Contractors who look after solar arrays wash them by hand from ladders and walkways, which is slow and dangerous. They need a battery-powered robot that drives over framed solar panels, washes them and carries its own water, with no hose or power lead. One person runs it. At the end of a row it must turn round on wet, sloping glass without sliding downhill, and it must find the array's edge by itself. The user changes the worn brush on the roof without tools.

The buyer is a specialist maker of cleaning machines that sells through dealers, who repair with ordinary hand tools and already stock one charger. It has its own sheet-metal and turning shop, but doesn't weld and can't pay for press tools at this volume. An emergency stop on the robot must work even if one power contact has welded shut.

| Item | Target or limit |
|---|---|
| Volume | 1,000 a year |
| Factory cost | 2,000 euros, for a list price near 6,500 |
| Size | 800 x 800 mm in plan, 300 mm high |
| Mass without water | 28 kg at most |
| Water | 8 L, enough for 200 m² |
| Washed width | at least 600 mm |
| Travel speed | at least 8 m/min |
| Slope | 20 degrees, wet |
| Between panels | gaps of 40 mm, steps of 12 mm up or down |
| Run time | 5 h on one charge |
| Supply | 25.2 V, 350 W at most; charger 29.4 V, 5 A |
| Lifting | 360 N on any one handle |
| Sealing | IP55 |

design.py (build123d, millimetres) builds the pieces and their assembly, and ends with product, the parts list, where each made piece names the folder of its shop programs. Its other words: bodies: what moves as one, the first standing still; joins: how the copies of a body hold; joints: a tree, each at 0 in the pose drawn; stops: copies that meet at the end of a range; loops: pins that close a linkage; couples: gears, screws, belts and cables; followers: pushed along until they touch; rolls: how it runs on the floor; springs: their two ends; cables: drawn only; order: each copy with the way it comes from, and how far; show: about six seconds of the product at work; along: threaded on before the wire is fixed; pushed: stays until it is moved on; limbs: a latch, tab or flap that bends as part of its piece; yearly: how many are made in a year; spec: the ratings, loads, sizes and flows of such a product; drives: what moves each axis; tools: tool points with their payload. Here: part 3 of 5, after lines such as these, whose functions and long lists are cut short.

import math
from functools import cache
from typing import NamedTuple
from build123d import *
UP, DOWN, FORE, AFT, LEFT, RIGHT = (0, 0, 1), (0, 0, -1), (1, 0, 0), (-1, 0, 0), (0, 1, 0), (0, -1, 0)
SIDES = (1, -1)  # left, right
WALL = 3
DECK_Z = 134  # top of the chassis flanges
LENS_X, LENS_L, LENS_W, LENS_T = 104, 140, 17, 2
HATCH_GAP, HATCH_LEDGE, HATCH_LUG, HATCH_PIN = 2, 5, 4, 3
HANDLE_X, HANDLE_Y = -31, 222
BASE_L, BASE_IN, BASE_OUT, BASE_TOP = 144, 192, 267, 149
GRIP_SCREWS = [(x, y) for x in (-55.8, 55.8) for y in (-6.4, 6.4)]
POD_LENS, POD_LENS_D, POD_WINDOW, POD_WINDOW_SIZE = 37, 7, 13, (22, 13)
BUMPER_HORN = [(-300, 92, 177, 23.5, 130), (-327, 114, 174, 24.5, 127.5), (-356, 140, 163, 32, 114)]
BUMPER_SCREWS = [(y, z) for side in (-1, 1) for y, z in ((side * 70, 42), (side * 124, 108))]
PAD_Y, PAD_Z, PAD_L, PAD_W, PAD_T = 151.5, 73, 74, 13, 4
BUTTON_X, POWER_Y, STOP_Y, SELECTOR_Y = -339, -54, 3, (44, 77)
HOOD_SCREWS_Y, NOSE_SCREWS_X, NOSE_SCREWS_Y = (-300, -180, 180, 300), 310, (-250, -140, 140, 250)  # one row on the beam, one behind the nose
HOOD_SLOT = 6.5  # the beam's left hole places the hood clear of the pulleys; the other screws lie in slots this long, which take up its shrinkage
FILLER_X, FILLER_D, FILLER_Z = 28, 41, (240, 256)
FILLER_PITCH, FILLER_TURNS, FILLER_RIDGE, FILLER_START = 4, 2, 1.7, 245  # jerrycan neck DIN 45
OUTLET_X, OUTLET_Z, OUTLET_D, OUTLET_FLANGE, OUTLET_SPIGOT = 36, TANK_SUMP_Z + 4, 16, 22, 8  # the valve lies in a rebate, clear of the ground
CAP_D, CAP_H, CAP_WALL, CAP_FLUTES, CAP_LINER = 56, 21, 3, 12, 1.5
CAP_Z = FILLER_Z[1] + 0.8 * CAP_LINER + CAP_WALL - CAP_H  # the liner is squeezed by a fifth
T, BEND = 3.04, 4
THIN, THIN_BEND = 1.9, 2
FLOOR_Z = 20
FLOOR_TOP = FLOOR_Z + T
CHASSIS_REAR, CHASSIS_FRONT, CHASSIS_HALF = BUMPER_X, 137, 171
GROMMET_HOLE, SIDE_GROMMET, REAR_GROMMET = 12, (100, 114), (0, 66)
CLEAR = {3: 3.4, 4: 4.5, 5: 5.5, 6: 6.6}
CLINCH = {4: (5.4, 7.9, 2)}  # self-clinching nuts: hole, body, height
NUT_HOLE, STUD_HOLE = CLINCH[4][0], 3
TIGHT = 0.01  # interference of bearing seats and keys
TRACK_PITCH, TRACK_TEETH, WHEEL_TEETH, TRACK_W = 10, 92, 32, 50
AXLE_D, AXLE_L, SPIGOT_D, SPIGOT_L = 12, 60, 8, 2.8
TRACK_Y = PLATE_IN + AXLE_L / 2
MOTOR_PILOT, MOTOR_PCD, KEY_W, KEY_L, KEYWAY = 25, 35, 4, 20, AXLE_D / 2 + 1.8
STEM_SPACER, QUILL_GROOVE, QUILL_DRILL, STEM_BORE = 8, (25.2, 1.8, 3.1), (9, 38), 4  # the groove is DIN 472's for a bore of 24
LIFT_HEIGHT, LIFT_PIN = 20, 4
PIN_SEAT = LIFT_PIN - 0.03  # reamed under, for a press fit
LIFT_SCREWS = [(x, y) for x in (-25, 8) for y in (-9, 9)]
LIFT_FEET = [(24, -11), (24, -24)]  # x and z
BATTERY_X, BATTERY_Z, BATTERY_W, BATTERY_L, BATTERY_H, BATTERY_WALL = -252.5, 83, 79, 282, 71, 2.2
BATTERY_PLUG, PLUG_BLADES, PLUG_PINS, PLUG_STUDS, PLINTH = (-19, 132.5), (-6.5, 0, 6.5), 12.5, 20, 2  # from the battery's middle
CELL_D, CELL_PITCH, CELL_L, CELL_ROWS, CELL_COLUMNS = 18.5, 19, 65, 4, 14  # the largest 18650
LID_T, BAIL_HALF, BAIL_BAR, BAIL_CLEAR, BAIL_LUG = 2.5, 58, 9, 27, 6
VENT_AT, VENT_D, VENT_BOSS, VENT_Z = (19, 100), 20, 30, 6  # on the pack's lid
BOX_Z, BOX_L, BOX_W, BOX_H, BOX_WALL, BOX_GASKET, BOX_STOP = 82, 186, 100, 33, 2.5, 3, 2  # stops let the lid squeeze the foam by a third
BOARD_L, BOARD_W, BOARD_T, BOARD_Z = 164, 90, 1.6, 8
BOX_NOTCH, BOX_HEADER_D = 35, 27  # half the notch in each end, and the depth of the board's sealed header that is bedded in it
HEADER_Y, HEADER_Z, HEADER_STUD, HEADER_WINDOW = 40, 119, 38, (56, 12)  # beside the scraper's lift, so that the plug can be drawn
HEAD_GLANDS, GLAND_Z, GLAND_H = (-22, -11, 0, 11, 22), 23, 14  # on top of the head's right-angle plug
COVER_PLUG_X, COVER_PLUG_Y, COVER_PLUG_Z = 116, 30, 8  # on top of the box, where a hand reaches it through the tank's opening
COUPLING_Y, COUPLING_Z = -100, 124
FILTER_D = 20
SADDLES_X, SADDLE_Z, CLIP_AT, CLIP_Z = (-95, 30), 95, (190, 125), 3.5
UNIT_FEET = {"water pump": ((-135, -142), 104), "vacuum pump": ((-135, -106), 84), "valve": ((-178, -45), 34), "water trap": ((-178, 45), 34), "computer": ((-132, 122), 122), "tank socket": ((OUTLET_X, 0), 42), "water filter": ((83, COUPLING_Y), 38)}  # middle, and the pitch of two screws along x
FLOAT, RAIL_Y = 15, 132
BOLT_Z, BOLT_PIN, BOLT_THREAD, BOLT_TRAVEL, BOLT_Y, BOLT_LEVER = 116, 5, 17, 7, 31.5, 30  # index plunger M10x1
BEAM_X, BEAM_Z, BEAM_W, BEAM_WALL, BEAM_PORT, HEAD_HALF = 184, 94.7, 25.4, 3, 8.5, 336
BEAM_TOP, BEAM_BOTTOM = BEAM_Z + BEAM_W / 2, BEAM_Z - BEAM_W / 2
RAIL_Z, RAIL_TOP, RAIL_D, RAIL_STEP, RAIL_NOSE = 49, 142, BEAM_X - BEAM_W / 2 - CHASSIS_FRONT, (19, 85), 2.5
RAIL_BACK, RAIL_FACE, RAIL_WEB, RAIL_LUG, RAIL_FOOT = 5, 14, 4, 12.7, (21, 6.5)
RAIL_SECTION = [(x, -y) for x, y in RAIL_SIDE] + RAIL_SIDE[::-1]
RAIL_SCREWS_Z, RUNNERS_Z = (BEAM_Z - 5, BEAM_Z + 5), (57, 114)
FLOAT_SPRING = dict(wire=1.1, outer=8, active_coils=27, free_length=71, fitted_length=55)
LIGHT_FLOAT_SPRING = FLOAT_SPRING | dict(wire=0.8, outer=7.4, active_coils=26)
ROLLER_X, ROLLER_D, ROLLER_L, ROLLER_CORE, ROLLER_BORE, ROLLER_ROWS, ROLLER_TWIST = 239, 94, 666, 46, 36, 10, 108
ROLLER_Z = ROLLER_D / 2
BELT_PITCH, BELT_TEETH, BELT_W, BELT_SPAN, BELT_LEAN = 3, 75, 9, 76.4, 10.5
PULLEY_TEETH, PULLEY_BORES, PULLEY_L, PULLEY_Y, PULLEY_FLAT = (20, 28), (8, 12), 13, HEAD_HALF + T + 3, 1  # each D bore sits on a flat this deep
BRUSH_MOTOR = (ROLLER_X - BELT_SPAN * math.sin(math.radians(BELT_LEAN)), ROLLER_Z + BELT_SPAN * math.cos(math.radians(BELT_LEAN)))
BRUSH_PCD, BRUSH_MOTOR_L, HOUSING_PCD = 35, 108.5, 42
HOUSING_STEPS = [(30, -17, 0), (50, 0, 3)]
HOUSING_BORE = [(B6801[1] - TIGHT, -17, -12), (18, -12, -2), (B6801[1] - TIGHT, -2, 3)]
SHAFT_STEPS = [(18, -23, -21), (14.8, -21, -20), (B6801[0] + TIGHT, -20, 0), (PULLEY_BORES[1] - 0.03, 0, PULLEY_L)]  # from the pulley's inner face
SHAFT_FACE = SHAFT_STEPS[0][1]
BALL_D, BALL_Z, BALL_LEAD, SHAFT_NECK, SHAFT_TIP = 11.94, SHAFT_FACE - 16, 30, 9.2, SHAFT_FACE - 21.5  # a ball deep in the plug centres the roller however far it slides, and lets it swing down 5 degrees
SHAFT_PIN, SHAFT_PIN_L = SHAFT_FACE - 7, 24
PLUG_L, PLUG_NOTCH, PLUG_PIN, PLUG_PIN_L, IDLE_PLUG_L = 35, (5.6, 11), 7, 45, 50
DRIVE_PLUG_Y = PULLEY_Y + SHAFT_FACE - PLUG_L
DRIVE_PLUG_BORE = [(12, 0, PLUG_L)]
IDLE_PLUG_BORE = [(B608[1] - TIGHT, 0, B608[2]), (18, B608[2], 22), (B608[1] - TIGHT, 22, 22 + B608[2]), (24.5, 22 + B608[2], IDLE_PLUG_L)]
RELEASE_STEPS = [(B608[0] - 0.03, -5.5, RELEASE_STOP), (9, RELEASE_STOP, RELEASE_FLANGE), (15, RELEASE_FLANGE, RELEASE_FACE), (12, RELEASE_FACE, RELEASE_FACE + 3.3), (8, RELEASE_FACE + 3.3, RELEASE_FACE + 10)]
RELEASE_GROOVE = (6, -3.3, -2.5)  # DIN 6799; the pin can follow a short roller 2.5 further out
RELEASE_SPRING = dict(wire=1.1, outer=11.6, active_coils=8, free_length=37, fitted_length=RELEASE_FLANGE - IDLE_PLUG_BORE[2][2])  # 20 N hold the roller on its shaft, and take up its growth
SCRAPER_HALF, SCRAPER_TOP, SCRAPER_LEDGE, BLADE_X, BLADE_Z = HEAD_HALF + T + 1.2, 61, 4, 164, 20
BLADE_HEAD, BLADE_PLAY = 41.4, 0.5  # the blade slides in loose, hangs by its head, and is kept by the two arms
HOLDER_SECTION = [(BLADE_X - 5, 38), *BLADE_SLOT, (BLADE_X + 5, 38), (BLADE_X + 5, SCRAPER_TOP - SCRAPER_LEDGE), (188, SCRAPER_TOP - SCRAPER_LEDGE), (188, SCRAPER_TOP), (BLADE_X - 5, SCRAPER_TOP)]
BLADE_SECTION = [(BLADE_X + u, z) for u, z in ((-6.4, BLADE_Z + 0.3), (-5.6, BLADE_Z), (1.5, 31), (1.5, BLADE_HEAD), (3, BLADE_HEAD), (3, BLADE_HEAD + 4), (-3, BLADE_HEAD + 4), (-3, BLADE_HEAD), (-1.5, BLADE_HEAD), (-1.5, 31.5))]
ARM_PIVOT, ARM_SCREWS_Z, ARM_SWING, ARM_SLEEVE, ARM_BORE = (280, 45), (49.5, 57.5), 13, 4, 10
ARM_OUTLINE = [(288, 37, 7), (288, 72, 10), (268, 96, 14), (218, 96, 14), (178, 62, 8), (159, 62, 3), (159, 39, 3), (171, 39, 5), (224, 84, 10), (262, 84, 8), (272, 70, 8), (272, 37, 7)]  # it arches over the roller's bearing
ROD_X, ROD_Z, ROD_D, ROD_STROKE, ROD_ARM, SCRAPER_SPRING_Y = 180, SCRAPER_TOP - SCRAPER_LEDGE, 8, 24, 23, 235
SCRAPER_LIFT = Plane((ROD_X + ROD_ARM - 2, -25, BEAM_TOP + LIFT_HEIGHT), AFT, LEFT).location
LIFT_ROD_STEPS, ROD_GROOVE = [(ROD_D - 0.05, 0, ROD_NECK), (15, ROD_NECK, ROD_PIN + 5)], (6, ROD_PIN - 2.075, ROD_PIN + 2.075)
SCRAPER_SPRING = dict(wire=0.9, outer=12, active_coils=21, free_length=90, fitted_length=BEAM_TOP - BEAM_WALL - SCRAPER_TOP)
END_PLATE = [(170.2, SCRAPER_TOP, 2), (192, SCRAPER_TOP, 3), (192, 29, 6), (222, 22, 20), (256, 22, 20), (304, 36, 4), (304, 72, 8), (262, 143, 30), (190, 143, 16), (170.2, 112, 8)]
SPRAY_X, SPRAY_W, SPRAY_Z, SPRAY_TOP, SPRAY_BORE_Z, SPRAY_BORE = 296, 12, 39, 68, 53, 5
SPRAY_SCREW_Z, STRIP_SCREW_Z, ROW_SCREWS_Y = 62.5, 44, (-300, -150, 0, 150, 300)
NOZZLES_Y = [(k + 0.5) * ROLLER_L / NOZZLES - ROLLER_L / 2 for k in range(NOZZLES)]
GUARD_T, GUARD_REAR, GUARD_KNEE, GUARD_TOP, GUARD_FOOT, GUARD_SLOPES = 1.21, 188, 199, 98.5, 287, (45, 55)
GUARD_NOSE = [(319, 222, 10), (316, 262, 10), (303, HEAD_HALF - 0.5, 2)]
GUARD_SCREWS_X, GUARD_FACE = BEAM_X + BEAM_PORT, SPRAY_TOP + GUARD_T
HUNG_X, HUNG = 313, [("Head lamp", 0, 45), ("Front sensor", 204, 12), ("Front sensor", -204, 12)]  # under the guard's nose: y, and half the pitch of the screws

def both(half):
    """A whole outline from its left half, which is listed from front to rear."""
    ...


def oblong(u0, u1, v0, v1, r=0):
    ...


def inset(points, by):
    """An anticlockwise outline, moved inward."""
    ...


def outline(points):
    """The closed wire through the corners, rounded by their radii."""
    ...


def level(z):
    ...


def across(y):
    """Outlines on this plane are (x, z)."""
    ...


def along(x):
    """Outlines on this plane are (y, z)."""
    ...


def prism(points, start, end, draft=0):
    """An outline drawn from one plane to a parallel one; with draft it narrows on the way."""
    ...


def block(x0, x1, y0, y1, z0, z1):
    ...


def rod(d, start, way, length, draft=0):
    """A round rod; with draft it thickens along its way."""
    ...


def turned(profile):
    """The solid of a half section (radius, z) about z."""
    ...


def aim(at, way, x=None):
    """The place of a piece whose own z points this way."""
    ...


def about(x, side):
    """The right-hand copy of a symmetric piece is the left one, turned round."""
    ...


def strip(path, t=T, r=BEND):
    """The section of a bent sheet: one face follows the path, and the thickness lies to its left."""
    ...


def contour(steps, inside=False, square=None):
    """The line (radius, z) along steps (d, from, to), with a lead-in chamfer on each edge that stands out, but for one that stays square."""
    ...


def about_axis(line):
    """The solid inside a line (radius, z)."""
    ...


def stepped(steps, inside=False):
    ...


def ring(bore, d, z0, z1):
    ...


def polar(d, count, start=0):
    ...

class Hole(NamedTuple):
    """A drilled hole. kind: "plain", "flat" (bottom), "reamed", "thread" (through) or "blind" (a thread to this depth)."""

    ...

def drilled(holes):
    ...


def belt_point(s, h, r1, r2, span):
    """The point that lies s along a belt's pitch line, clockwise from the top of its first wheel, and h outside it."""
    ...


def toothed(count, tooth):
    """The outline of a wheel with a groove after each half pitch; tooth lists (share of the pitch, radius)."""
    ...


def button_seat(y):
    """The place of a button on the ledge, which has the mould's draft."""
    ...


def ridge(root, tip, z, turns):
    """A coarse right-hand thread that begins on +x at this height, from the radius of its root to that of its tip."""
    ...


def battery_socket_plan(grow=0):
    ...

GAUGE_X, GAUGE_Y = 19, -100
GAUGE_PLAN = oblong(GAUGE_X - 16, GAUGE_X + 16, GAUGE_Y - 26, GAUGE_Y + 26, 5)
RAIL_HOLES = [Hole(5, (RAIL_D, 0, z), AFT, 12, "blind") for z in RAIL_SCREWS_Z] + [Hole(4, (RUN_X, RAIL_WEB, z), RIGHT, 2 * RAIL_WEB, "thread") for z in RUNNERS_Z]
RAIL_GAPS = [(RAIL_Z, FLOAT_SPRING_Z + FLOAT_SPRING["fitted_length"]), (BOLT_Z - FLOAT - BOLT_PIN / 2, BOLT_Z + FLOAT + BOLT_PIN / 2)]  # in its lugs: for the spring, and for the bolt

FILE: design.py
def make_rail():
    nose = [(RAIL_WEB - RAIL_NOSE, RAIL_Z), (RAIL_WEB, RAIL_Z), (RAIL_WEB, RAIL_Z + RAIL_NOSE)]
    with BuildPart() as rail:
        with BuildSketch(level(RAIL_Z)):
            Polygon(*RAIL_SECTION, align=None)
        extrude(amount=RAIL_TOP - RAIL_Z)
        add(block(RAIL_STEP[0], RAIL_D, -7, 7, RAIL_Z, RAIL_STEP[1]), mode=Mode.SUBTRACT)  # clears the scraper
        add([block(0, RAIL_FACE, *sorted((side * RAIL_WEB, side * 20)), *gap) for gap in RAIL_GAPS for side in SIDES], mode=Mode.SUBTRACT)
        add([prism([(side * y, z) for y, z in nose], along(0), along(RAIL_D)) for side in SIDES], mode=Mode.SUBTRACT)  # it finds the channel's mouth from 4 aside
        add(drilled(RAIL_HOLES), mode=Mode.SUBTRACT)
    return rail.part


def coil(spring):
    with BuildPart() as tube:
        add(ring(spring["outer"] - 2 * spring["wire"], spring["outer"], 0, spring["fitted_length"]))
    return tube.part


def make_float_spring():
    return coil(FLOAT_SPRING)


def make_light_float_spring():
    return coil(LIGHT_FLOAT_SPRING)


def make_scraper_spring():
    return coil(SCRAPER_SPRING)


def make_release_spring():
    return coil(RELEASE_SPRING)


# Head frame
BEAM_PORTS = [(BEAM_X + u * BEAM_PORT, BEAM_Z + u * BEAM_PORT) for u in SIDES] + [(BEAM_X + BEAM_PORT, BEAM_Z - BEAM_PORT)]
BEAM_HOLES = [Hole(4, (x, side * HEAD_HALF, z), (0, -side, 0), 10, "blind") for x, z in BEAM_PORTS for side in SIDES]
BEAM_HOLES += [Hole(10, (ROD_X, 0, BEAM_TOP), DOWN, BEAM_W, "reamed")] + [Hole(12.5, (ROD_X, side * SCRAPER_SPRING_Y, BEAM_BOTTOM), UP, BEAM_W - BEAM_WALL, "flat") for side in SIDES]
BEAM_HOLES += [Hole(CLEAR[4], (ROD_X, HOOD_SCREWS_Y[-1], BEAM_TOP), DOWN, BEAM_W)] + [Hole(4, (GUARD_SCREWS_X, y, BEAM_BOTTOM), UP, 5.5, "blind") for y in ROW_SCREWS_Y]
BEAM_HOLES += [Hole(CLEAR[5], (BEAM_X + BEAM_W / 2, side * RAIL_Y, z), AFT, BEAM_W) for z in RAIL_SCREWS_Z for side in SIDES]
BEAM_HOLES += [Hole(4, tuple((SCRAPER_LIFT * Pos(x, -LIFT_HEIGHT, z)).position), DOWN, 10, "thread") for x, z in LIFT_FEET]


def hood_slot(x, y):
    return oblong(x - CLEAR[4] / 2, x + CLEAR[4] / 2, y - HOOD_SLOT / 2, y + HOOD_SLOT / 2, 2)


BEAM_SLOTS = [hood_slot(ROD_X, y) for y in HOOD_SCREWS_Y[:-1]]


def beam_section():
    """A square tube with solid corners for the end screws, about its middle."""
    a, b, c = BEAM_W / 2, BEAM_W / 2 - BEAM_WALL, 3.5
    return [(-a, -a), (a, -a), (a, a), (-a, a)], [(u, v) for p, q in ((1, 1), (-1, 1), (-1, -1), (1, -1)) for u, v in [(p * b, q * c), (p * c, q * c), (p * c, q * b)][:: p * q]]


def make_beam():
    outside, void = beam_section()
    with BuildPart() as beam:
        with BuildSketch(across(0)):
            with Locations((BEAM_X, BEAM_Z)):
                Polygon(*outside, align=None)
                Polygon(*void, align=None, mode=Mode.SUBTRACT)
        extrude(amount=HEAD_HALF, both=True)
        add(drilled(BEAM_HOLES), mode=Mode.SUBTRACT)
        add([prism(slot, level(BEAM_BOTTOM), level(BEAM_TOP)) for slot in BEAM_SLOTS], mode=Mode.SUBTRACT)
    return beam.part


def end_plate_blank():
    """Its x and y are the head's x and z."""
    with BuildPart() as plate:
        with BuildSketch():
            add(Face(outline(END_PLATE)))
            with Locations(*BEAM_PORTS, (SPRAY_X, SPRAY_SCREW_Z)):
                Circle(CLEAR[4] / 2, mode=Mode.SUBTRACT)
            with Locations((SPRAY_X, SPRAY_BORE_Z)):
                Circle(CLEAR[6] / 2, mode=Mode.SUBTRACT)
            with Locations(ARM_PIVOT):
                Circle(NUT_HOLE / 2, mode=Mode.SUBTRACT)
        extrude(amount=T)
    return plate.part


def make_end_plate():
    with BuildPart() as plate:
        add(end_plate_blank())
        with BuildSketch():
            with Locations((ROLLER_X, ROLLER_Z)):
                Circle(HOUSING_STEPS[0][0] / 2 + 0.1)
                with PolarLocations(HOUSING_PCD / 2, 3, 90):
                    Circle(NUT_HOLE / 2)
            with Locations(BRUSH_MOTOR):
                with Locations(Rot(0, 0, 90 + BELT_LEAN)):
                    SlotCenterToCenter(1.5, 22.3)  # the motor slides to tension the belt
                with Locations(*[Location((x, y), 90 + BELT_LEAN) for x, y in polar(BRUSH_PCD, 4, 45)]):
                    SlotCenterToCenter(1.5, CLEAR[4])
        extrude(amount=T, mode=Mode.SUBTRACT)
    return plate.part


def make_idle_end_plate():
    (shoulder, *_), (nose, *_) = RELEASE_STEPS[-2:]
    half = nose / 2 + 0.2
    with BuildPart() as plate:
        add(end_plate_blank())
        with BuildSketch():
            with Locations((ROLLER_X, ROLLER_Z)):
                Circle(shoulder / 2 + 0.1)
                Polygon((half, 0), (-half, 0), (-half, -17), (-half - 5, -27), (half + 5, -27), (half, -17), align=None)  # the keyhole's way in, flared
        extrude(amount=T, mode=Mode.SUBTRACT)
    return plate.part


HOUSING_HOLES = [Hole(CLEAR[4], (x, y, 3), DOWN, 3) for x, y in polar(HOUSING_PCD, 3, 270)]


def make_bearing_housing():
    with BuildPart() as housing:
        add(stepped(HOUSING_STEPS))
        add(stepped(HOUSING_BORE, True), mode=Mode.SUBTRACT)
        add(drilled(HOUSING_HOLES), mode=Mode.SUBTRACT)
    return housing.part


SHAFT_HOLE = Hole(PIN_SEAT, (6, 0, SHAFT_PIN), AFT, 12, "reamed")


def flat_on(d, z0, z1):
    """What a pulley's flat takes from the +x side of its shaft."""
    return block(d / 2 - PULLEY_FLAT - 0.03, d, -d, d, z0, z1)


def shaft_nose():
    """From the tip to the collar: the ball between two cones that touch it, and the neck."""
    slope, apex, neck = math.tan(math.radians(BALL_LEAD)), BALL_D / 2 / math.cos(math.radians(BALL_LEAD)), SHAFT_NECK / 2
    return [(apex - (BALL_Z - SHAFT_TIP) * slope, SHAFT_TIP, 0), (apex, BALL_Z, BALL_D / 2), (neck, BALL_Z + (apex - neck) / slope, 1), (neck, SHAFT_FACE, 1)]


def make_roller_shaft():
    with BuildPart() as shaft:
        add(about_axis(shaft_nose() + contour(SHAFT_STEPS)))
        add(SHAFT_HOLE.solid(), mode=Mode.SUBTRACT)
        add(flat_on(PULLEY_BORES[1], 0, PULLEY_L), mode=Mode.SUBTRACT)
    return shaft.part


PLUG_STEPS, IDLE_PLUG_STEPS = ([(ROLLER_BORE + 0.09, 0, length)] for length in (PLUG_L, IDLE_PLUG_L))  # knurled
PLUG_HOLES = [Hole(PIN_SEAT, (side * PLUG_STEPS[0][0] / 2, 0, PLUG_PIN), (-side, 0, 0), 14, "reamed") for side in SIDES]  # for the pin that drives the roller's core

def make_drive_plug():
    with BuildPart() as plug:
        add(stepped(PLUG_STEPS))
        add(stepped(DRIVE_PLUG_BORE, True), mode=Mode.SUBTRACT)
        add(block(-20, 20, -PLUG_NOTCH[0] / 2, PLUG_NOTCH[0] / 2, PLUG_L - PLUG_NOTCH[1], PLUG_L), mode=Mode.SUBTRACT)  # takes the shaft's cross pin
        add(drilled(PLUG_HOLES), mode=Mode.SUBTRACT)
    return plug.part


def make_idle_plug():
    with BuildPart() as plug:
        add(stepped(IDLE_PLUG_STEPS))
        add(stepped(IDLE_PLUG_BORE, True), mode=Mode.SUBTRACT)
    return plug.part


def make_release_pin():
    """The roller's idle axle, and the button that frees it."""
    with BuildPart() as pin:
        add(stepped(RELEASE_STEPS))
        add(ring(RELEASE_GROOVE[0], 9, *RELEASE_GROOVE[1:]), mode=Mode.SUBTRACT)
    return pin.part


# Scraper and spray rail
HOLDER_HOLES = [Hole(11, (ROD_X, 0, SCRAPER_TOP), DOWN, SCRAPER_LEDGE)] + [Hole(4, (ROD_X, side * SCRAPER_SPRING_Y, SCRAPER_TOP), DOWN, SCRAPER_LEDGE, "thread") for side in SIDES]  # a screw's head centres each spring
HOLDER_HOLES += [Hole(4, (BLADE_X, side * SCRAPER_HALF, z), (0, -side, 0), 10, "blind") for z in ARM_SCREWS_Z for side in SIDES]
HOLDER_HOLES += [Hole(9, (ROD_X, y, SCRAPER_TOP), DOWN, SCRAPER_LEDGE) for y in HOOD_SCREWS_Y]  # for the driver


def make_scraper_holder():
    with BuildPart() as holder:
        with BuildSketch(across(0)):
            Polygon(*HOLDER_SECTION, align=None)
        extrude(amount=SCRAPER_HALF, both=True)
        add(drilled(HOLDER_HOLES), mode=Mode.SUBTRACT)
    return holder.part


def make_scraper_blade():
    with BuildPart() as blade:
        with BuildSketch(across(0)):
            Polygon(*BLADE_SECTION, align=None)
        extrude(amount=SCRAPER_HALF - BLADE_PLAY, both=True)
    return blade.part


def make_scraper_arm():
    """Its x and y are the head's x and z."""
    with BuildPart() as arm:
        with BuildSketch():
            add(Face(outline(ARM_OUTLINE)))
            with Locations(ARM_PIVOT):
                Circle(ARM_BORE / 2, mode=Mode.SUBTRACT)
            with Locations(*[(BLADE_X, z) for z in ARM_SCREWS_Z]):
                Circle(CLEAR[4] / 2, mode=Mode.SUBTRACT)
        extrude(amount=THIN)
    return arm.part


ROD_THREAD = Hole(5, (0, 0, 0), UP, 10, "blind")


def make_lift_rod():
    with BuildPart() as lifter:
        add(stepped(LIFT_ROD_STEPS))
        add(ring(ROD_GROOVE[0], 16, *ROD_GROOVE[1:]), mode=Mode.SUBTRACT)  # the crank's pin runs here, however the rod is turned
        add(ROD_THREAD.solid(), mode=Mode.SUBTRACT)
    return lifter.part


SPRAY_HOLES = [Hole(6, (SPRAY_X, side * HEAD_HALF, SPRAY_BORE_Z), (0, -side, 0), 24, "blind") for side in SIDES]
SPRAY_HOLES += [Hole(4, (SPRAY_X, side * HEAD_HALF, SPRAY_SCREW_Z), (0, -side, 0), 10, "blind") for side in SIDES]
SPRAY_HOLES += [Hole(5, (SPRAY_X, y, SPRAY_Z), UP, SPRAY_BORE_Z - SPRAY_Z - 3.4, "blind") for y in NOZZLES_Y] + [Hole(5, (SPRAY_X, COUPLING_Y, SPRAY_TOP), DOWN, SPRAY_TOP - SPRAY_BORE_Z - 3.4, "blind")]
SPRAY_HOLES += [Hole(4, (SPRAY_X + SPRAY_W / 2, y, STRIP_SCREW_Z), AFT, SPRAY_W, "thread") for y in ROW_SCREWS_Y] + [Hole(4, (SPRAY_X, y, SPRAY_TOP), DOWN, 7.5, "blind") for y in ROW_SCREWS_Y]


def make_spray_rail():
    with BuildPart() as rail:
        add(block(SPRAY_X - SPRAY_W / 2, SPRAY_X + SPRAY_W / 2, -HEAD_HALF, HEAD_HALF, SPRAY_Z, SPRAY_TOP))
        add(rod(SPRAY_BORE, (SPRAY_X, -HEAD_HALF, SPRAY_BORE_Z), LEFT, 2 * HEAD_HALF), mode=Mode.SUBTRACT)  # the water way, plugged behind each end screw
        add(drilled(SPRAY_HOLES), mode=Mode.SUBTRACT)
    return rail.part


def make_splash_guard():
    low, (rise, fall) = BEAM_BOTTOM - GUARD_T, (math.tan(math.radians(a)) for a in GUARD_SLOPES)
    arch = [(GUARD_REAR, low), (GUARD_KNEE, low), (GUARD_KNEE + (GUARD_TOP - low) / rise, GUARD_TOP), (GUARD_FOOT - (GUARD_TOP - SPRAY_TOP) / fall, GUARD_TOP), (GUARD_FOOT, SPRAY_TOP), (330, SPRAY_TOP)]
    nose = [(CLEAR[4], SPRAY_X, y) for y in ROW_SCREWS_Y] + [(10.5, SPRAY_X, COUPLING_Y)]
    nose += [(d, HUNG_X, y + k * pitch) for _, y, pitch in HUNG for k, d in ((-1, CLEAR[3]), (0, 6.5), (1, CLEAR[3]))]
    with BuildPart() as guard:
        add(prism(strip(arch, GUARD_T, THIN_BEND), across(-HEAD_HALF), across(HEAD_HALF)))
        add(prism(both(GUARD_NOSE + [(GUARD_REAR - 1, GUARD_NOSE[-1][1], 0)]), level(60), level(110)), mode=Mode.INTERSECT)
        add([rod(d, (x, y, SPRAY_TOP), UP, GUARD_T) for d, x, y in nose] + [rod(CLEAR[4], (GUARD_SCREWS_X, y, low), UP, GUARD_T) for y in ROW_SCREWS_Y], mode=Mode.SUBTRACT)
        add([prism(hood_slot(NOSE_SCREWS_X, y), level(SPRAY_TOP), level(GUARD_FACE)) for y in NOSE_SCREWS_Y], mode=Mode.SUBTRACT)
    return guard.part


def joined(*solids, less=()):
    with BuildPart() as unit:
        add(solids)
        if less:
            add(less, mode=Mode.SUBTRACT)
    return unit.part


def hexagon(flats, z0, z1):
    return prism(polar(flats / math.cos(math.pi / 6), 6), level(z0), level(z1))


def button_screw(d, length):
    head, high, key = {3: (5.7, 1.65, 2), 4: (7.6, 2.2, 2.5), 5: (9.5, 2.75, 3), 6: (10.5, 3.3, 4)}[d]
    return joined(turned([(0, -length), (d * 0.4, -length), (d / 2, d * 0.1 - length), (d / 2, 0), (head / 2, 0), (head / 2, high * 0.2), (head * 0.41, high * 0.68), (key * 0.62, high), (0, high)]), less=[hexagon(key, high * 0.35, high)])


def tapping_screw(d, length):
    head, high = {2.9: (5.5, 2.4), 4.2: (8, 3.5)}[d]
    cross = [Rot(0, 0, a) * block(-d / 2, d / 2, -0.4, 0.4, high / 2, high) for a in (0, 90)]
    return joined(turned([(0, -length), (d * 0.1, -length), (d / 2, d * 0.8 - length), (d / 2, 0), (head / 2, 0), (head / 2, high * 0.55), (head * 0.32, high), (0, high)]), less=cross)


def set_screw(d, length):
    return joined(rod(d, (0, 0, 0), DOWN, length), less=[hexagon(d / 2, -length / 2, 0)])


def thin_nut(d, flats, high):
    return joined(hexagon(flats, 0, high), less=[rod(d, (0, 0, 0), UP, high)])


def make_grooved_pin():
    r = HATCH_PIN / 2
    ridges = [rod(0.42, (x, y, 0), DOWN, 11.1) for start in (-107, -73) for x, y in polar(2.78, 3, start)]
    grooves = [Pos(x, y) * Rot(0, 0, 45 + 120 * k) * block(-0.3, 0.3, -0.3, 0.3, -12, 0) for k, (x, y) in enumerate(polar(HATCH_PIN, 3, -90))]
    return joined(turned([(0, -12), (0.76 * r, -12), (r, -11.1), (r, 0), (2.6, 0), (2, 1), (1, 1.65), (0, 1.8)]), *ridges, less=grooves)


def clinch_nut(d):
    shank, body, high = CLINCH[d]
    return joined(rod(body, (0, 0, 0), UP, high), rod(shank, (0, 0, 0), DOWN, 0.9), less=[rod(d, (0, 0, high), DOWN, high + 0.9)])


def make_clinch_stud():
    return joined(turned([(0, 0), (1.5, 0), (1.5, 9.64), (1.15, 10), (0, 10)]))


def nyloc(d):
    flats, nut, high = {3: (5.5, 2.4, 4), 5: (8, 4.7, 6.2)}[d]
    return joined(hexagon(flats, 0, nut), turned([(0, nut), (flats * 0.47, nut), (flats * 0.47, high - 0.5), (flats * 0.4, high), (0, high)]), less=[rod(d, (0, 0, 0), UP, high)])


def insert(d, outside, length):
    return joined(ring(d, outside, -length, 0))


def dowel(d, length):
    return joined(stepped([(d, 0, length)]))


def inner_ring(size):
    return joined(ring(size[0], size[3], 0, size[2]))


def outer_ring(size):
    """With its seals, which lie back from its faces."""
    _, d, width, inner = size
    return joined(ring(inner + 0.2, d, 0, width), less=[rod((d + inner) / 2 + 0.5, (0, 0, z), UP, 0.3) for z in (0, width - 0.3)])


def panel_nut(d, flats):
    return joined(hexagon(flats, -3, 0), less=[rod(d, (0, 0, 0), DOWN, 3)])


def gear_motor(gearbox, length, shaft, pilot, pcd, bands):
    """A 42 mm planetary gear motor behind z = 0; bands are the joints further back than its gearbox."""
    seams = [ring(41, 43, -z - 0.4, -z + 0.4) for z in (gearbox, *bands)]
    return joined(stepped([(42, -length, 0)]), rod(pilot, (0, 0, 0), UP, 2), less=[rod(shaft + 0.1, (0, 0, 2), DOWN, 22), *seams, *[rod(4, (x, y, 0), DOWN, 8) for x, y in polar(pcd, 4, 45)]])


def make_track_motor():
    return gear_motor(54, 146, AXLE_D, MOTOR_PILOT, MOTOR_PCD, [118])


def make_track_motor_shaft():
    shoulder = TRACK_Y - TRACK_W / 2 - CHASSIS_HALF
    return joined(stepped([(AXLE_D, -20, 2.2), (15, 2.2, shoulder), (AXLE_D, shoulder, 38)]), less=[block(AXLE_D / 2 - 2.5, 7, TIGHT - KEY_W / 2, KEY_W / 2 - TIGHT, 14, 14 + KEY_L)])


def make_key():
    return joined(block(AXLE_D / 2 - 2.5, AXLE_D / 2 + 1.5, -KEY_W / 2, KEY_W / 2, 14, 14 + KEY_L))


def make_brush_motor():
    return gear_motor(41.5, BRUSH_MOTOR_L, PULLEY_BORES[0], 22, BRUSH_PCD, [88])


def make_brush_motor_shaft():
    return joined(stepped([(PULLEY_BORES[0], -20, 19)]), less=[flat_on(PULLEY_BORES[0], 4, 19)])


def make_lift_motor():
    box, can, encoder = prism(oblong(-31.5, 14.5, -16, 16, 3), level(-25), level(0)), rod(24.4, (-31.5, 0, -12.5), AFT, 31), rod(22, (-62.5, 0, -12.5), AFT, 8)
    return joined(box, can, encoder, rod(10, (0, 0, 0), UP, 0.8), less=[rod(6.1, (0, 0, 1), DOWN, 22), *[rod(3, (x, y, 0), DOWN, 5) for x, y in LIFT_SCREWS]])


def make_lift_motor_shaft():
    return joined(stepped([(5.98, -21, 14)]), less=[block(-4, -2.5, -4, 4, 3, 14)])


def pulley(teeth, bore):
    """HTD 3M, with flanges and a D bore; a set screw through its teeth keeps it on the flat."""
    r = teeth * BELT_PITCH / (2 * math.pi) - 0.38
    rim = prism(toothed(teeth, [(-0.37, r), (-0.27, r - 1.3), (0.27, r - 1.3), (0.37, r)]), level(1.5), level(PULLEY_L - 1))
    return joined(rim, stepped([(min(14.6, 2 * r), 0, 0.5), (2 * r + 4, 0.5, 1.5)]), rod(2 * r + 4, (0, 0, PULLEY_L), DOWN, 1), less=[rod(bore, (0, 0, 0), UP, PULLEY_L) - Pos(0.03, 0) * flat_on(bore, 0, PULLEY_L), rod(3, (0, 0, PULLEY_L / 2), FORE, r + 1)])


def make_belt():
    r1, r2 = (n * BELT_PITCH / (2 * math.pi) for n in PULLEY_TEETH)
    inside = [belt_point((k + 0.5) * BELT_PITCH + u, h, r1, r2, BELT_SPAN) for k in range(BELT_TEETH) for u, h in ((-0.9, -0.36), (-0.5, -1.4), (0.5, -1.4), (0.9, -0.36))]
    back = [belt_point(k * BELT_PITCH / 2, 0.8, r1, r2, BELT_SPAN) for k in range(2 * BELT_TEETH)]
    return joined(prism(back, level(-BELT_W / 2), level(BELT_W / 2)), less=[prism(inside, level(-BELT_W), level(BELT_W))])


def make_roller_brush():
    """Helical rows of nylon tufts on a PVC core, as a brush maker supplies it; the drive pin's hole lies between two rows."""
    rows, pin = toothed(ROLLER_ROWS, [(-0.13, ROLLER_CORE / 2), (-0.12, ROLLER_D / 2), (0.12, ROLLER_D / 2), (0.13, ROLLER_CORE / 2)]), DRIVE_PLUG_Y + PLUG_PIN
    brush = Solid.extrude_linear_with_rotation(Face(level(-ROLLER_L / 2) * outline(rows)), (0, 0, 0), (0, 0, ROLLER_L), ROLLER_TWIST)
    return joined(Rot(0, 0, -ROLLER_TWIST * (0.5 + pin / ROLLER_L)) * brush, less=[rod(ROLLER_BORE, (0, 0, -ROLLER_L), UP, 2 * ROLLER_L), rod(LIFT_PIN, (-ROLLER_CORE, 0, pin), FORE, 2 * ROLLER_CORE)])


def make_e_clip():
    return joined(ring(RELEASE_GROOVE[0], 12, 0, 0.7), less=[prism([(0, -2.6), (2, -2.6), (7, -4), (7, 4), (2, 2.6), (0, 2.6)], level(0), level(0.7))])


def make_plunger_body():
    return joined(stepped([(10, -BOLT_THREAD, 0)]), hexagon(13, 0, 6), less=[rod(BOLT_PIN + 0.06, (0, 0, 6), DOWN, BOLT_THREAD + 6)])


def make_plunger():
    """Its handle stands up in the gap behind the hood, where one finger pulls it outward."""
    handle = prism([(-5, -5, 4), (BOLT_LEVER, -6, 4), (BOLT_LEVER, 6, 4), (-5, 5, 4)], level(6.3), level(11.3))
    return joined(stepped([(BOLT_PIN, -BOLT_THREAD - BOLT_TRAVEL, 7)]), handle)


def make_strip_brush():
    back, bristles = block(0, 3, -330, 330, 28, 50), block(0.5, 2.5, -330, 330, 0, 28)
    return joined(back, bristles, less=[rod(CLEAR[4], (0, y, STRIP_SCREW_Z), FORE, 3) for y in ROW_SCREWS_Y])


def hung_screws(piece):
    return [(0, side * pitch) for pitch in {pitch for name, _, pitch in HUNG if name == piece} for side in SIDES]


def hung(piece, *solids):
    """A unit under z = 0, with the collar of its cable and two tapped holes on top."""
    return joined(*solids, rod(6, (0, 0, 0), UP, 4), less=[rod(3, (x, y, 0), DOWN, 6) for x, y in hung_screws(piece)])


def make_head_lamp():
    """Its lens lies lower than the hood's lip, and shines ahead under it."""
    low = FLOOR_Z + 1 - SPRAY_TOP
    return hung("Head lamp", prism(oblong(-4.5, 8, -60, 60, 3), level(low), level(0)), prism(oblong(-54, 54, low + 0.5, low + 7, 2), along(7), along(9.5)))


def make_front_sensor():
    return hung("Front sensor", prism(oblong(-5.5, 5.5, -17, 17, 2), level(-20), level(0)), rod(10, (0, 0, -20), DOWN, 1.5))


def make_nozzle():
    """Its fan lies in the plane of its slot, along y."""
    return joined(rod(5, (0, 0, 0), DOWN, 9), hexagon(8, 0, 5), less=[rod(0.25, (0, 0, 5), DOWN, 3), rod(2.5, (0, 0, 3), DOWN, 12), block(-0.5, 0.5, -5, 5, 3.8, 5)])


def make_hose_nipple():
    return joined(rod(5, (0, 0, 0), DOWN, 5), hexagon(8, 0, 4), turned([(0, 4), (2.1, 4), (2.1, 9), (2.5, 9), (2, 13), (0, 13)]), less=[rod(2.5, (0, 0, 13), DOWN, 18)])


def make_water_coupling():
    return joined(stepped([(4.5, -19, -11), (10, -11, 0), (14, 0, 14), (10, 14, 20)]), less=[rod(3, (0, 0, 20), DOWN, 39)])


def on_feet(unit, *solids, less=()):
    pitch = UNIT_FEET[unit][1]
    return joined(prism(oblong(-pitch / 2 - 5, pitch / 2 + 5, -7, 7, 3), level(0), level(3)), *solids, less=[*less, *[rod(CLEAR[4], (side * pitch / 2, 0, 0), UP, 3) for side in SIDES]])


def make_water_pump():
    return on_feet("water pump", block(-30, 30, -9, 9, 3, 10), rod(32, (-44, 0, 22), FORE, 52), prism(oblong(-18, 18, 4, 40, 6), along(8), along(42)), rod(14, (25, -8, 40), UP, 16), *[rod(5, (42, side * 9, 12), FORE, 9) for side in SIDES])


def make_vacuum_pump():
    return on_feet("vacuum pump", block(-24, 24, -7, 7, 3, 8), rod(25, (-35, 0, 18), FORE, 40), prism(oblong(-14, 14, 4, 34, 5), along(5), along(34)), rod(5, (20, 0, 34), UP, 8))


def make_valve():
    return on_feet("valve", block(-10, 10, -9, 9, 3, 18), rod(18, (0, 0, 18), UP, 24), rod(5, (0, -17, 11), LEFT, 34))


def make_water_trap():
    """Both ports are in its head. Its drain shuts under vacuum, and empties the bowl through the floor each time that the cup is vented."""
    return on_feet("water trap", stepped([(6, -5, 3), (22, 3, 28), (24, 28, 40)]), rod(5, (0, 0, 34), (4, 3, 0), 20), rod(5, (0, 0, 34), RIGHT, 20))


def make_computer():
    return on_feet("computer", prism(oblong(-55, 55, -36, 36, 4), level(0), level(28)), *[block(-50, 50, y - 1, y + 1, 28, 36) for y in range(-30, 31, 10)])


def make_water_filter():
    """Its bowl reaches through the floor, and is unscrewed from below with a coin."""
    body = stepped([(FILTER_D, -5, 46)])
    return on_feet("water filter", body, rod(5, (0, 0, 12), RIGHT, 20), rod(5, (0, 0, 46), UP, 10), less=[block(-7, 7, -1.2, 1.2, -5, -2.5)])


def make_tank_socket():
    """Its spigot stands up into the tank's valve, and opens it."""
    top, r = OUTLET_Z - 3 - FLOOR_TOP, OUTLET_SPIGOT / 2
    body = about_axis([(OUTLET_FLANGE / 2, 0), (OUTLET_FLANGE / 2, top - 1), (r, top), (r, top + 8), (r - 1.5, top + 11)])
    return on_feet("tank socket", body, rod(5, (0, 0, 7), RIGHT, 24), less=[rod(3, (0, 0, 7), UP, top + 4), rod(3, (0, 1.5, 7), RIGHT, 26)])


def make_tank_valve():
    """Its seal and poppet lie inside the tank. A funnel finds the spigot, and a short land lets the tank tilt. The strainer is rinsed with the tank."""
    r = OUTLET_SPIGOT / 2 + 0.05
    body = about_axis([(OUTLET_FLANGE / 2, -2), (OUTLET_FLANGE / 2, 0), (OUTLET_D / 2, 0), (OUTLET_D / 2, 3), (7, 3), (7, 24, 2)])
    bore = about_axis([(r + 3, -2), (r, 1.5), (r, 4), (r + 0.7, 4.7), (r + 0.7, 22)])
    return joined(body, less=[bore, *[Rot(0, 0, a) * block(-8, 8, -0.4, 0.4, 5, 21) for a in (0, 60, 120)]])


def make_edge_sensor():
    return joined(stepped([(18, -10, 22)]), hexagon(22, 0, 3), rod(6, (0, 0, 22), UP, 4))


def make_camera():
    """Behind the pod's face, whose back is z = 0."""
    w, h = POD_WINDOW_SIZE
    return joined(prism(oblong(-13, 13, 5, 42, 4), level(-9), level(0)), rod(POD_LENS_D - 0.2, (0, POD_LENS, 0), UP, 2), prism(oblong(0.1 - w / 2, w / 2 - 0.1, POD_WINDOW - h / 2 + 0.1, POD_WINDOW + h / 2 - 0.1, 1.5), level(0), level(1)), rod(6, (-5, POD_WINDOW, 1), UP, 0.8), rod(6, (5, POD_WINDOW, 1), UP, 0.8))


def make_status_light():
    return joined(prism(oblong(LENS_X - 10, LENS_X + 9, -72, 72, 3), level(-4), level(0)))


def make_power_button():
    return joined(turned([(0, -18), (9.5, -18), (9.5, 0), (11, 0), (11, 0.8), (9.5, 2), (7.6, 2), (7.6, 1), (7.2, 1), (7.2, 2), (0, 2)]))


def make_selector():
    return joined(turned([(0, -18), (9.5, -18), (9.5, 0), (11, 0), (11, 0.8), (9.5, 2), (7.5, 2), (7.5, 3), (0, 3)]), prism(oblong(-7, 7, -2.2, 2.2, 2), level(3), level(8), 4))


def make_stop_body():
    return joined(stepped([(16, -19, 0), (20, 0, 3)]))


def make_stop_head():
    return joined(turned([(0, 3), (14, 3), (14, 9.5), (12.5, 10), (12.5, 11.5), (15, 12.5), (15, 21, 3), (11, 21.3), (10.5, 20.7), (9.5, 20.7), (9, 21.4), (0, 22)]))


def make_head_socket():
    return joined(prism(oblong(-43, 43, -13, 13, 4), level(0), level(3)), prism(oblong(-32, 32, -12, 12, 4), level(3), level(15)), less=[prism(oblong(-29, 29, -9, 9, 2), level(6), level(15)), *[rod(CLEAR[3], (side * HEADER_STUD, 0, 0), UP, 3) for side in SIDES]])


def make_box_header():
    """Right-angled: it lies on the board, and its flange closes the notch in the box's wall, which ends at z = 0."""
    high = (BOX_H - BOARD_Z - BOARD_T) / 2
    body, flange = block(0.05 - BOX_NOTCH, BOX_NOTCH - 0.05, -high, high, -BOX_HEADER_D, 0), block(-BOX_NOTCH - 3, BOX_NOTCH + 3, -high - 3, high, 0, 3)
    return joined(body, flange, prism(oblong(-32, 32, -high, high, 4), level(3), level(15)), less=[prism(oblong(-29, 29, -9, 9, 2), level(6), level(15))])


def plug(back, *more):
    return joined(prism(inset(oblong(-29, 29, -9, 9, 2), -0.02), level(6), level(15)), prism(oblong(-31, 31, -10, 10, 3), level(15), level(back)), *more)


def make_box_plug():
    return plug(25, block(-6, 6, 10, 13, 16, 24))


def make_head_plug():
    """Right-angled: the cores turn inside its shell, and the cables leave upward through glands. It has a latch at each end."""
    return plug(31, block(-33, 33, -5, 5, 16, 23), *[rod(8, (u, 0, GLAND_Z), LEFT, GLAND_H) for u in HEAD_GLANDS])


def cover_connector(z0, z1, by=0):
    return prism(inset(oblong(-13, 13, COVER_PLUG_Z - 6.5, COVER_PLUG_Z + 6.5, 3), by), level(z0), level(z1))


def make_cover_socket():
    """Its mouth is z = 0, and its foot y = 0."""
    return joined(cover_connector(-24, 0), block(-10, 10, 0, 2, -22, -2), less=[cover_connector(-10, 0, 2)])


def make_cover_plug():
    return joined(cover_connector(-10, 0, 1.98), cover_connector(0, 14, 0.5), block(-4, 4, COVER_PLUG_Z + 6, COVER_PLUG_Z + 9, 2, 12))


def make_box_vent():
    return joined(rod(6, (0, 0, 0), DOWN, 5), hexagon(10, 0, 3), rod(9.5, (0, 0, 3), UP, 1.5), less=[rod(3, (0, 0, 2.5), DOWN, 8), rod(1.5, (0, -6, 1.5), LEFT, 12)])


def make_pack_vent():
    """A cap with open sides guards its membrane."""
    body = about_axis([(VENT_D / 2 - 0.05, -LID_T), (VENT_D / 2 - 0.05, 0), (VENT_D / 2 + 3, 0), (VENT_D / 2 + 3, 4.5, 1)])
    return joined(body, less=[rod(VENT_D - 2, (0, 0, 3.3), DOWN, 7), *[Rot(0, 0, a) * block(-15, 15, -3.5, 3.5, 1.2, 3.3) for a in (0, 60, 120)]])


def make_battery_plug():
    """Its blades stand on a plinth, whose rim seals in the socket; the two pins enter first."""
    x, y = BATTERY_PLUG
    blades = [prism([(y - 0.5, 0), (y + 0.5, 0), (y + 0.5, 8.5), (y + 0.1, 10), (y - 0.1, 10), (y - 0.5, 8.5)], along(x + u - 2.25), along(x + u + 2.25)) for u in PLUG_BLADES]
    pins = [Pos(x + side * PLUG_PINS, y) * turned([(0, 0), (1.5, 0), (1.5, 11.5), (0.3, 14), (0, 14)]) for side in SIDES]
    foot = block(x - PLUG_STUDS - 4, x + PLUG_STUDS + 4, y - 6, y + 6, -THIN - 3.2, -THIN)
    return joined(foot, prism(battery_socket_plan(-0.9), level(-THIN), level(PLINTH)), *blades, *pins, less=[rod(CLEAR[3], (x + side * PLUG_STUDS, y, -THIN), DOWN, 4) for side in SIDES])


def make_battery_socket():
    x, y = BATTERY_PLUG
    slots = [block(x + u - 2.45, x + u + 2.45, y - 0.65, y + 0.65, 0, 11) for u in PLUG_BLADES]
    funnels = [Pos(x + side * PLUG_PINS, y) * turned([(0, 0), (2.1, 0), (2.1, PLINTH), (1.56, PLINTH + 1.5), (1.56, 14.5), (0, 14.5)]) for side in SIDES]
    return joined(prism(battery_socket_plan(), level(0), level(16)), less=[prism(battery_socket_plan(-0.75), level(0), level(PLINTH + 0.1), 2), *slots, *funnels])


def make_cell_block():
    rise, x = CELL_PITCH * math.sin(math.pi / 3), CELL_L / 2
    spots = [((k - CELL_COLUMNS / 2 + 0.25 + 0.5 * (row % 2)) * CELL_PITCH, BATTERY_WALL + CELL_PITCH / 2 + row * rise) for row in range(CELL_ROWS) for k in range(CELL_COLUMNS)]
    top, half = spots[-1][1] + CELL_PITCH / 2, (CELL_COLUMNS / 2 + 0.25) * CELL_PITCH
    holder = [(-half, BATTERY_WALL), (half - CELL_PITCH / 2, BATTERY_WALL), (half - CELL_PITCH / 2, 18), (half, 18), (half, top - 3), (half - 3, top), (3 - half, top), (-half, top - 3)]
    return joined(*[rod(CELL_D, (-x - 1, y, z), FORE, CELL_L) for y, z in spots], prism(holder, along(-x - 2.5), along(-x + 1)), prism(holder, along(x - 3), along(x + 1)), block(x + 1, x + 3.4, -60, 60, 12, 58))


def make_gauge():
    return joined(prism(inset(GAUGE_PLAN, 8), level(3), level(14)), prism(inset(GAUGE_PLAN, 5), level(14), level(15)), less=[rod(8, (GAUGE_X, GAUGE_Y - 9, 15), DOWN, 9), *[rod(2, (GAUGE_X + u, GAUGE_Y + 9, 15), DOWN, 0.5) for u in (-6, -2, 2, 6)]])


def make_wire_saddle():
    return joined(block(-3, 3, -20, 20, 0, 15), block(-8, 8, -20, 20, 0, 1.2), less=[block(-3, 3, -18.7, 18.7, 1.2, 13.9), block(-3, 3, -0.5, 0.5, 13, 15)])


def make_cable_clip():
    return joined(block(-6, 6, -7, 7, 0, 1.2), rod(7, (0, -3, CLIP_Z), LEFT, 6), less=[rod(4.5, (0, -3, CLIP_Z), LEFT, 6), block(-1.6, 1.6, -3, 3, CLIP_Z, 8)])


def make_grommet():
    """A snap bushing: the panel lies under z = 0, and four slit tongues catch behind it."""
    r = GROMMET_HOLE / 2 - 0.05
    body = turned([(4.7, -8), (r - 0.4, -8), (r + 0.45, -T - 0.9), (r + 0.45, -T - 0.1), (r, -T - 0.1), (r, 0), (7.2, 0), (7.2, 1.5, 0.5), (4.7, 1.5, 1)])
    return joined(body, less=[Rot(0, 0, a) * block(-8, 8, -1, 1, -8, -0.3) for a in (0, 90)])


EXTERNAL_CIRCLIP_T = 1  # ring thickness
EXTERNAL_CIRCLIP_LUG = 3.3  # height of the lugs, across the ring
EXTERNAL_CIRCLIP_B = 1.8  # ring's width opposite the gap
EXTERNAL_CIRCLIP_HOLE = 1.7  # plier holes
EXTERNAL_CIRCLIP_WIDE = 3.4  # width of a lug, along the ring
EXTERNAL_CIRCLIP_GROOVE = 11.5  # groove diameter
EXTERNAL_CIRCLIP_GAP = 3.3  # gap between the lugs, fitted


def make_external_circlip_ring():
    inner = EXTERNAL_CIRCLIP_GROOVE / 2  # it sits on the groove's floor
    across = EXTERNAL_CIRCLIP_GAP / 2 + EXTERNAL_CIRCLIP_WIDE / 2  # from the middle to a plier hole
    with BuildPart() as ring:
        with BuildSketch() as flat:
            with Locations((0, 0.2 * EXTERNAL_CIRCLIP_B)):
                Circle(inner + 0.8 * EXTERNAL_CIRCLIP_B)  # off centre: the ring thins towards its lugs
            with Locations((-across, -0.6 * inner), (across, -0.6 * inner)):
                Rectangle(EXTERNAL_CIRCLIP_WIDE, inner + EXTERNAL_CIRCLIP_LUG, align=(Align.CENTER, Align.MAX))
            Circle(inner + EXTERNAL_CIRCLIP_LUG, mode=Mode.INTERSECT)
            Circle(inner, mode=Mode.SUBTRACT)
            Rectangle(EXTERNAL_CIRCLIP_GAP, inner + 2 * EXTERNAL_CIRCLIP_LUG, align=(Align.CENTER, Align.MAX), mode=Mode.SUBTRACT)
            fillet(flat.vertices(), 0.15 * EXTERNAL_CIRCLIP_B)
            down = math.sqrt((inner + EXTERNAL_CIRCLIP_LUG - EXTERNAL_CIRCLIP_HOLE) ** 2 - across**2)
            with Locations((-across, -down), (across, -down)):
                Circle(EXTERNAL_CIRCLIP_HOLE / 2, mode=Mode.SUBTRACT)  # for the pliers
        extrude(amount=EXTERNAL_CIRCLIP_T)
    return ring.part


INTERNAL_CIRCLIP_T = 1.2  # ring thickness
INTERNAL_CIRCLIP_LUG = 4.4  # height of the lugs, across the ring
INTERNAL_CIRCLIP_B = 2.6  # ring's width opposite the gap
INTERNAL_CIRCLIP_HOLE = 2  # plier holes
INTERNAL_CIRCLIP_GAP = 5.2  # gap between the lugs, fitted


def make_internal_circlip_ring():
    outer = QUILL_GROOVE[0] / 2  # it presses on the groove's floor
    reach, across = outer - INTERNAL_CIRCLIP_LUG + INTERNAL_CIRCLIP_HOLE, INTERNAL_CIRCLIP_GAP / 2 + INTERNAL_CIRCLIP_HOLE  # a plier hole from the middle of the ring, and of the gap
    turn = math.asin(across / reach)
    with BuildPart() as ring:
        with BuildSketch() as flat:
            Circle(outer + INTERNAL_CIRCLIP_B)
            with Locations((0, -0.2 * INTERNAL_CIRCLIP_B)):
                Circle(outer - 0.8 * INTERNAL_CIRCLIP_B, mode=Mode.SUBTRACT)  # off centre: the ring thins towards its lugs
            with Locations(Location((0, 0, 0), (0, 0, math.degrees(turn)))):
                with Locations((-INTERNAL_CIRCLIP_GAP / 4, -outer)):
                    Rectangle(2 * INTERNAL_CIRCLIP_HOLE + INTERNAL_CIRCLIP_GAP / 2, 2 * INTERNAL_CIRCLIP_LUG)
            mirror(about=Plane.YZ)
            Circle(outer, mode=Mode.INTERSECT)
            Rectangle(INTERNAL_CIRCLIP_GAP, 2 * outer, align=(Align.CENTER, Align.MAX), mode=Mode.SUBTRACT)
            fillet(flat.vertices(), 0.2 * INTERNAL_CIRCLIP_B)
            with Locations(*[(side * across, -reach * math.cos(turn)) for side in (-1, 1)]):
                Circle(INTERNAL_CIRCLIP_HOLE / 2, mode=Mode.SUBTRACT)  # for the pliers
        extrude(amount=INTERNAL_CIRCLIP_T)
    return ring.part


def bush(length):
    """Bore 8, with its flange on z = 0."""
    return joined(turned([(4, 1 - length), (5.025, 1 - length), (5.025, 0), (7.5, 0), (7.5, 1), (4, 1)]))


def o_ring(bore, cord):
    return joined(Solid.make_torus((bore + cord) / 2, cord / 2))


def make_cap():
    deep, r = CAP_H - CAP_WALL, FILLER_D / 2
    with BuildPart() as cap:
        add(turned([(0, 0), (CAP_D / 2, 0), (CAP_D / 2 - 0.5, CAP_H, 2), (11, CAP_H), (10.5, CAP_H - 0.8), (9, CAP_H - 0.8), (8.5, CAP_H), (0, CAP_H)]))
        add([Rot(0, 0, k * 360 / CAP_FLUTES) * rod(9, (CAP_D / 2 + 3.4, 0, -1), UP, CAP_H + 2, 2) for k in range(CAP_FLUTES)], mode=Mode.SUBTRACT)
        add(rod(FILLER_D + 2 * FILLER_RIDGE + 0.6, (0, 0, 0), UP, deep), mode=Mode.SUBTRACT)
        add(ridge(r + FILLER_RIDGE + 0.6, r + 0.3, FILLER_START - 1.7 - CAP_Z, FILLER_TURNS))
        add(rod(1.5, (0, 0, 0), UP, CAP_H), mode=Mode.SUBTRACT)  # vent
    return cap.part


def make_cap_liner():
    return joined(ring(FILLER_D - 8, FILLER_D + 3, CAP_H - CAP_WALL - CAP_LINER, CAP_H - CAP_WALL))


# Where each copy sits: its piece, the job that it belongs to, the body that carries it, and its place
class Copy(NamedTuple):
    name: str
    piece: str
    job: str
    body: str
    place: Location


COPIES = []


def fit(piece, job, body, *places):
    for place in places:
        COPIES.append(Copy(f"{piece}-{1 + sum(c.piece == piece for c in COPIES)}", piece, job, body, place))


def bolt(size, job, body, grip, *places):
    """Screws that reach through this grip into clinch nuts on the far face of a sheet."""
    fit(f"Screw {size}", job, body, *places)
    fit(f"Clinch nut {size[:2]}", f"{job} nuts", body, *[place * Pos(0, 0, -grip) * FLIP for place in places])


def placed(piece, shape):
    return [c.place * shape for c in COPIES if c.piece == piece]


def outward(side, x, y, z, way=1):
    """A place on the left or right side whose z points out, or in."""
    return aim((x, side * y, z), (0, side * way, 0), FORE)


HERE, FLIP = Location(), Rot(180, 0, 0)
NAMES = {1: "left", -1: "right"}

fit("Chassis", "chassis", "frame", HERE)

for side in SIDES:
    handle = about(HANDLE_X, side) * Pos(HANDLE_X, HANDLE_Y)
    fit("Handle base", "handle bases", "frame", handle * Pos(0, 0, DECK_Z))
    fit("Handle grip", "handle grips", "frame", handle * Pos(0, 0, BASE_TOP))
    fit("Tapping screw 4.2x32", "handle screws", "frame", *[handle * aim((x, y, DECK_Z - T), DOWN) for x, y in GRIP_SCREWS])
    fit("Wire saddle", f"{NAMES[side]} saddles", "frame", *[outward(side, x, CHASSIS_HALF - T, SADDLE_Z, -1) for x in SADDLES_X])
    fit("Grommet", "side grommets", "frame", outward(side, SIDE_GROMMET[0], CHASSIS_HALF, SIDE_GROMMET[1]))

fit("Rear member", "rear member", "frame", HERE)
fit("Grommet", "rear grommet", "frame", aim((CHASSIS_REAR, *REAR_GROMMET), AFT))
fit("Bumper", "bumper", "frame", HERE)
fit("Rear pad", "pads", "frame", *[aim((BUMPER_HORN[-1][0], side * PAD_Y, PAD_Z), AFT) for side in SIDES])
fit("Power button", "buttons", "frame", button_seat(POWER_Y))
fit("Selector", "buttons", "frame", *[button_seat(y) * Rot(0, 0, 30) for y in SELECTOR_Y])
fit("Stop button", "stop", "frame", button_seat(STOP_Y))
fit("Stop head", "stop", "frame", button_seat(STOP_Y))
fit("Panel nut M19", "button nuts", "frame", *[button_seat(y) * Pos(0, 0, -WALL) for y in (POWER_Y, *SELECTOR_Y)])
fit("Panel nut M16", "button nuts", "frame", button_seat(STOP_Y) * Pos(0, 0, -WALL))
fit("Tapping screw 4.2x16", "bumper screws", "frame", *[aim((CHASSIS_REAR + T, y, z), FORE) for y, z in BUMPER_SCREWS])
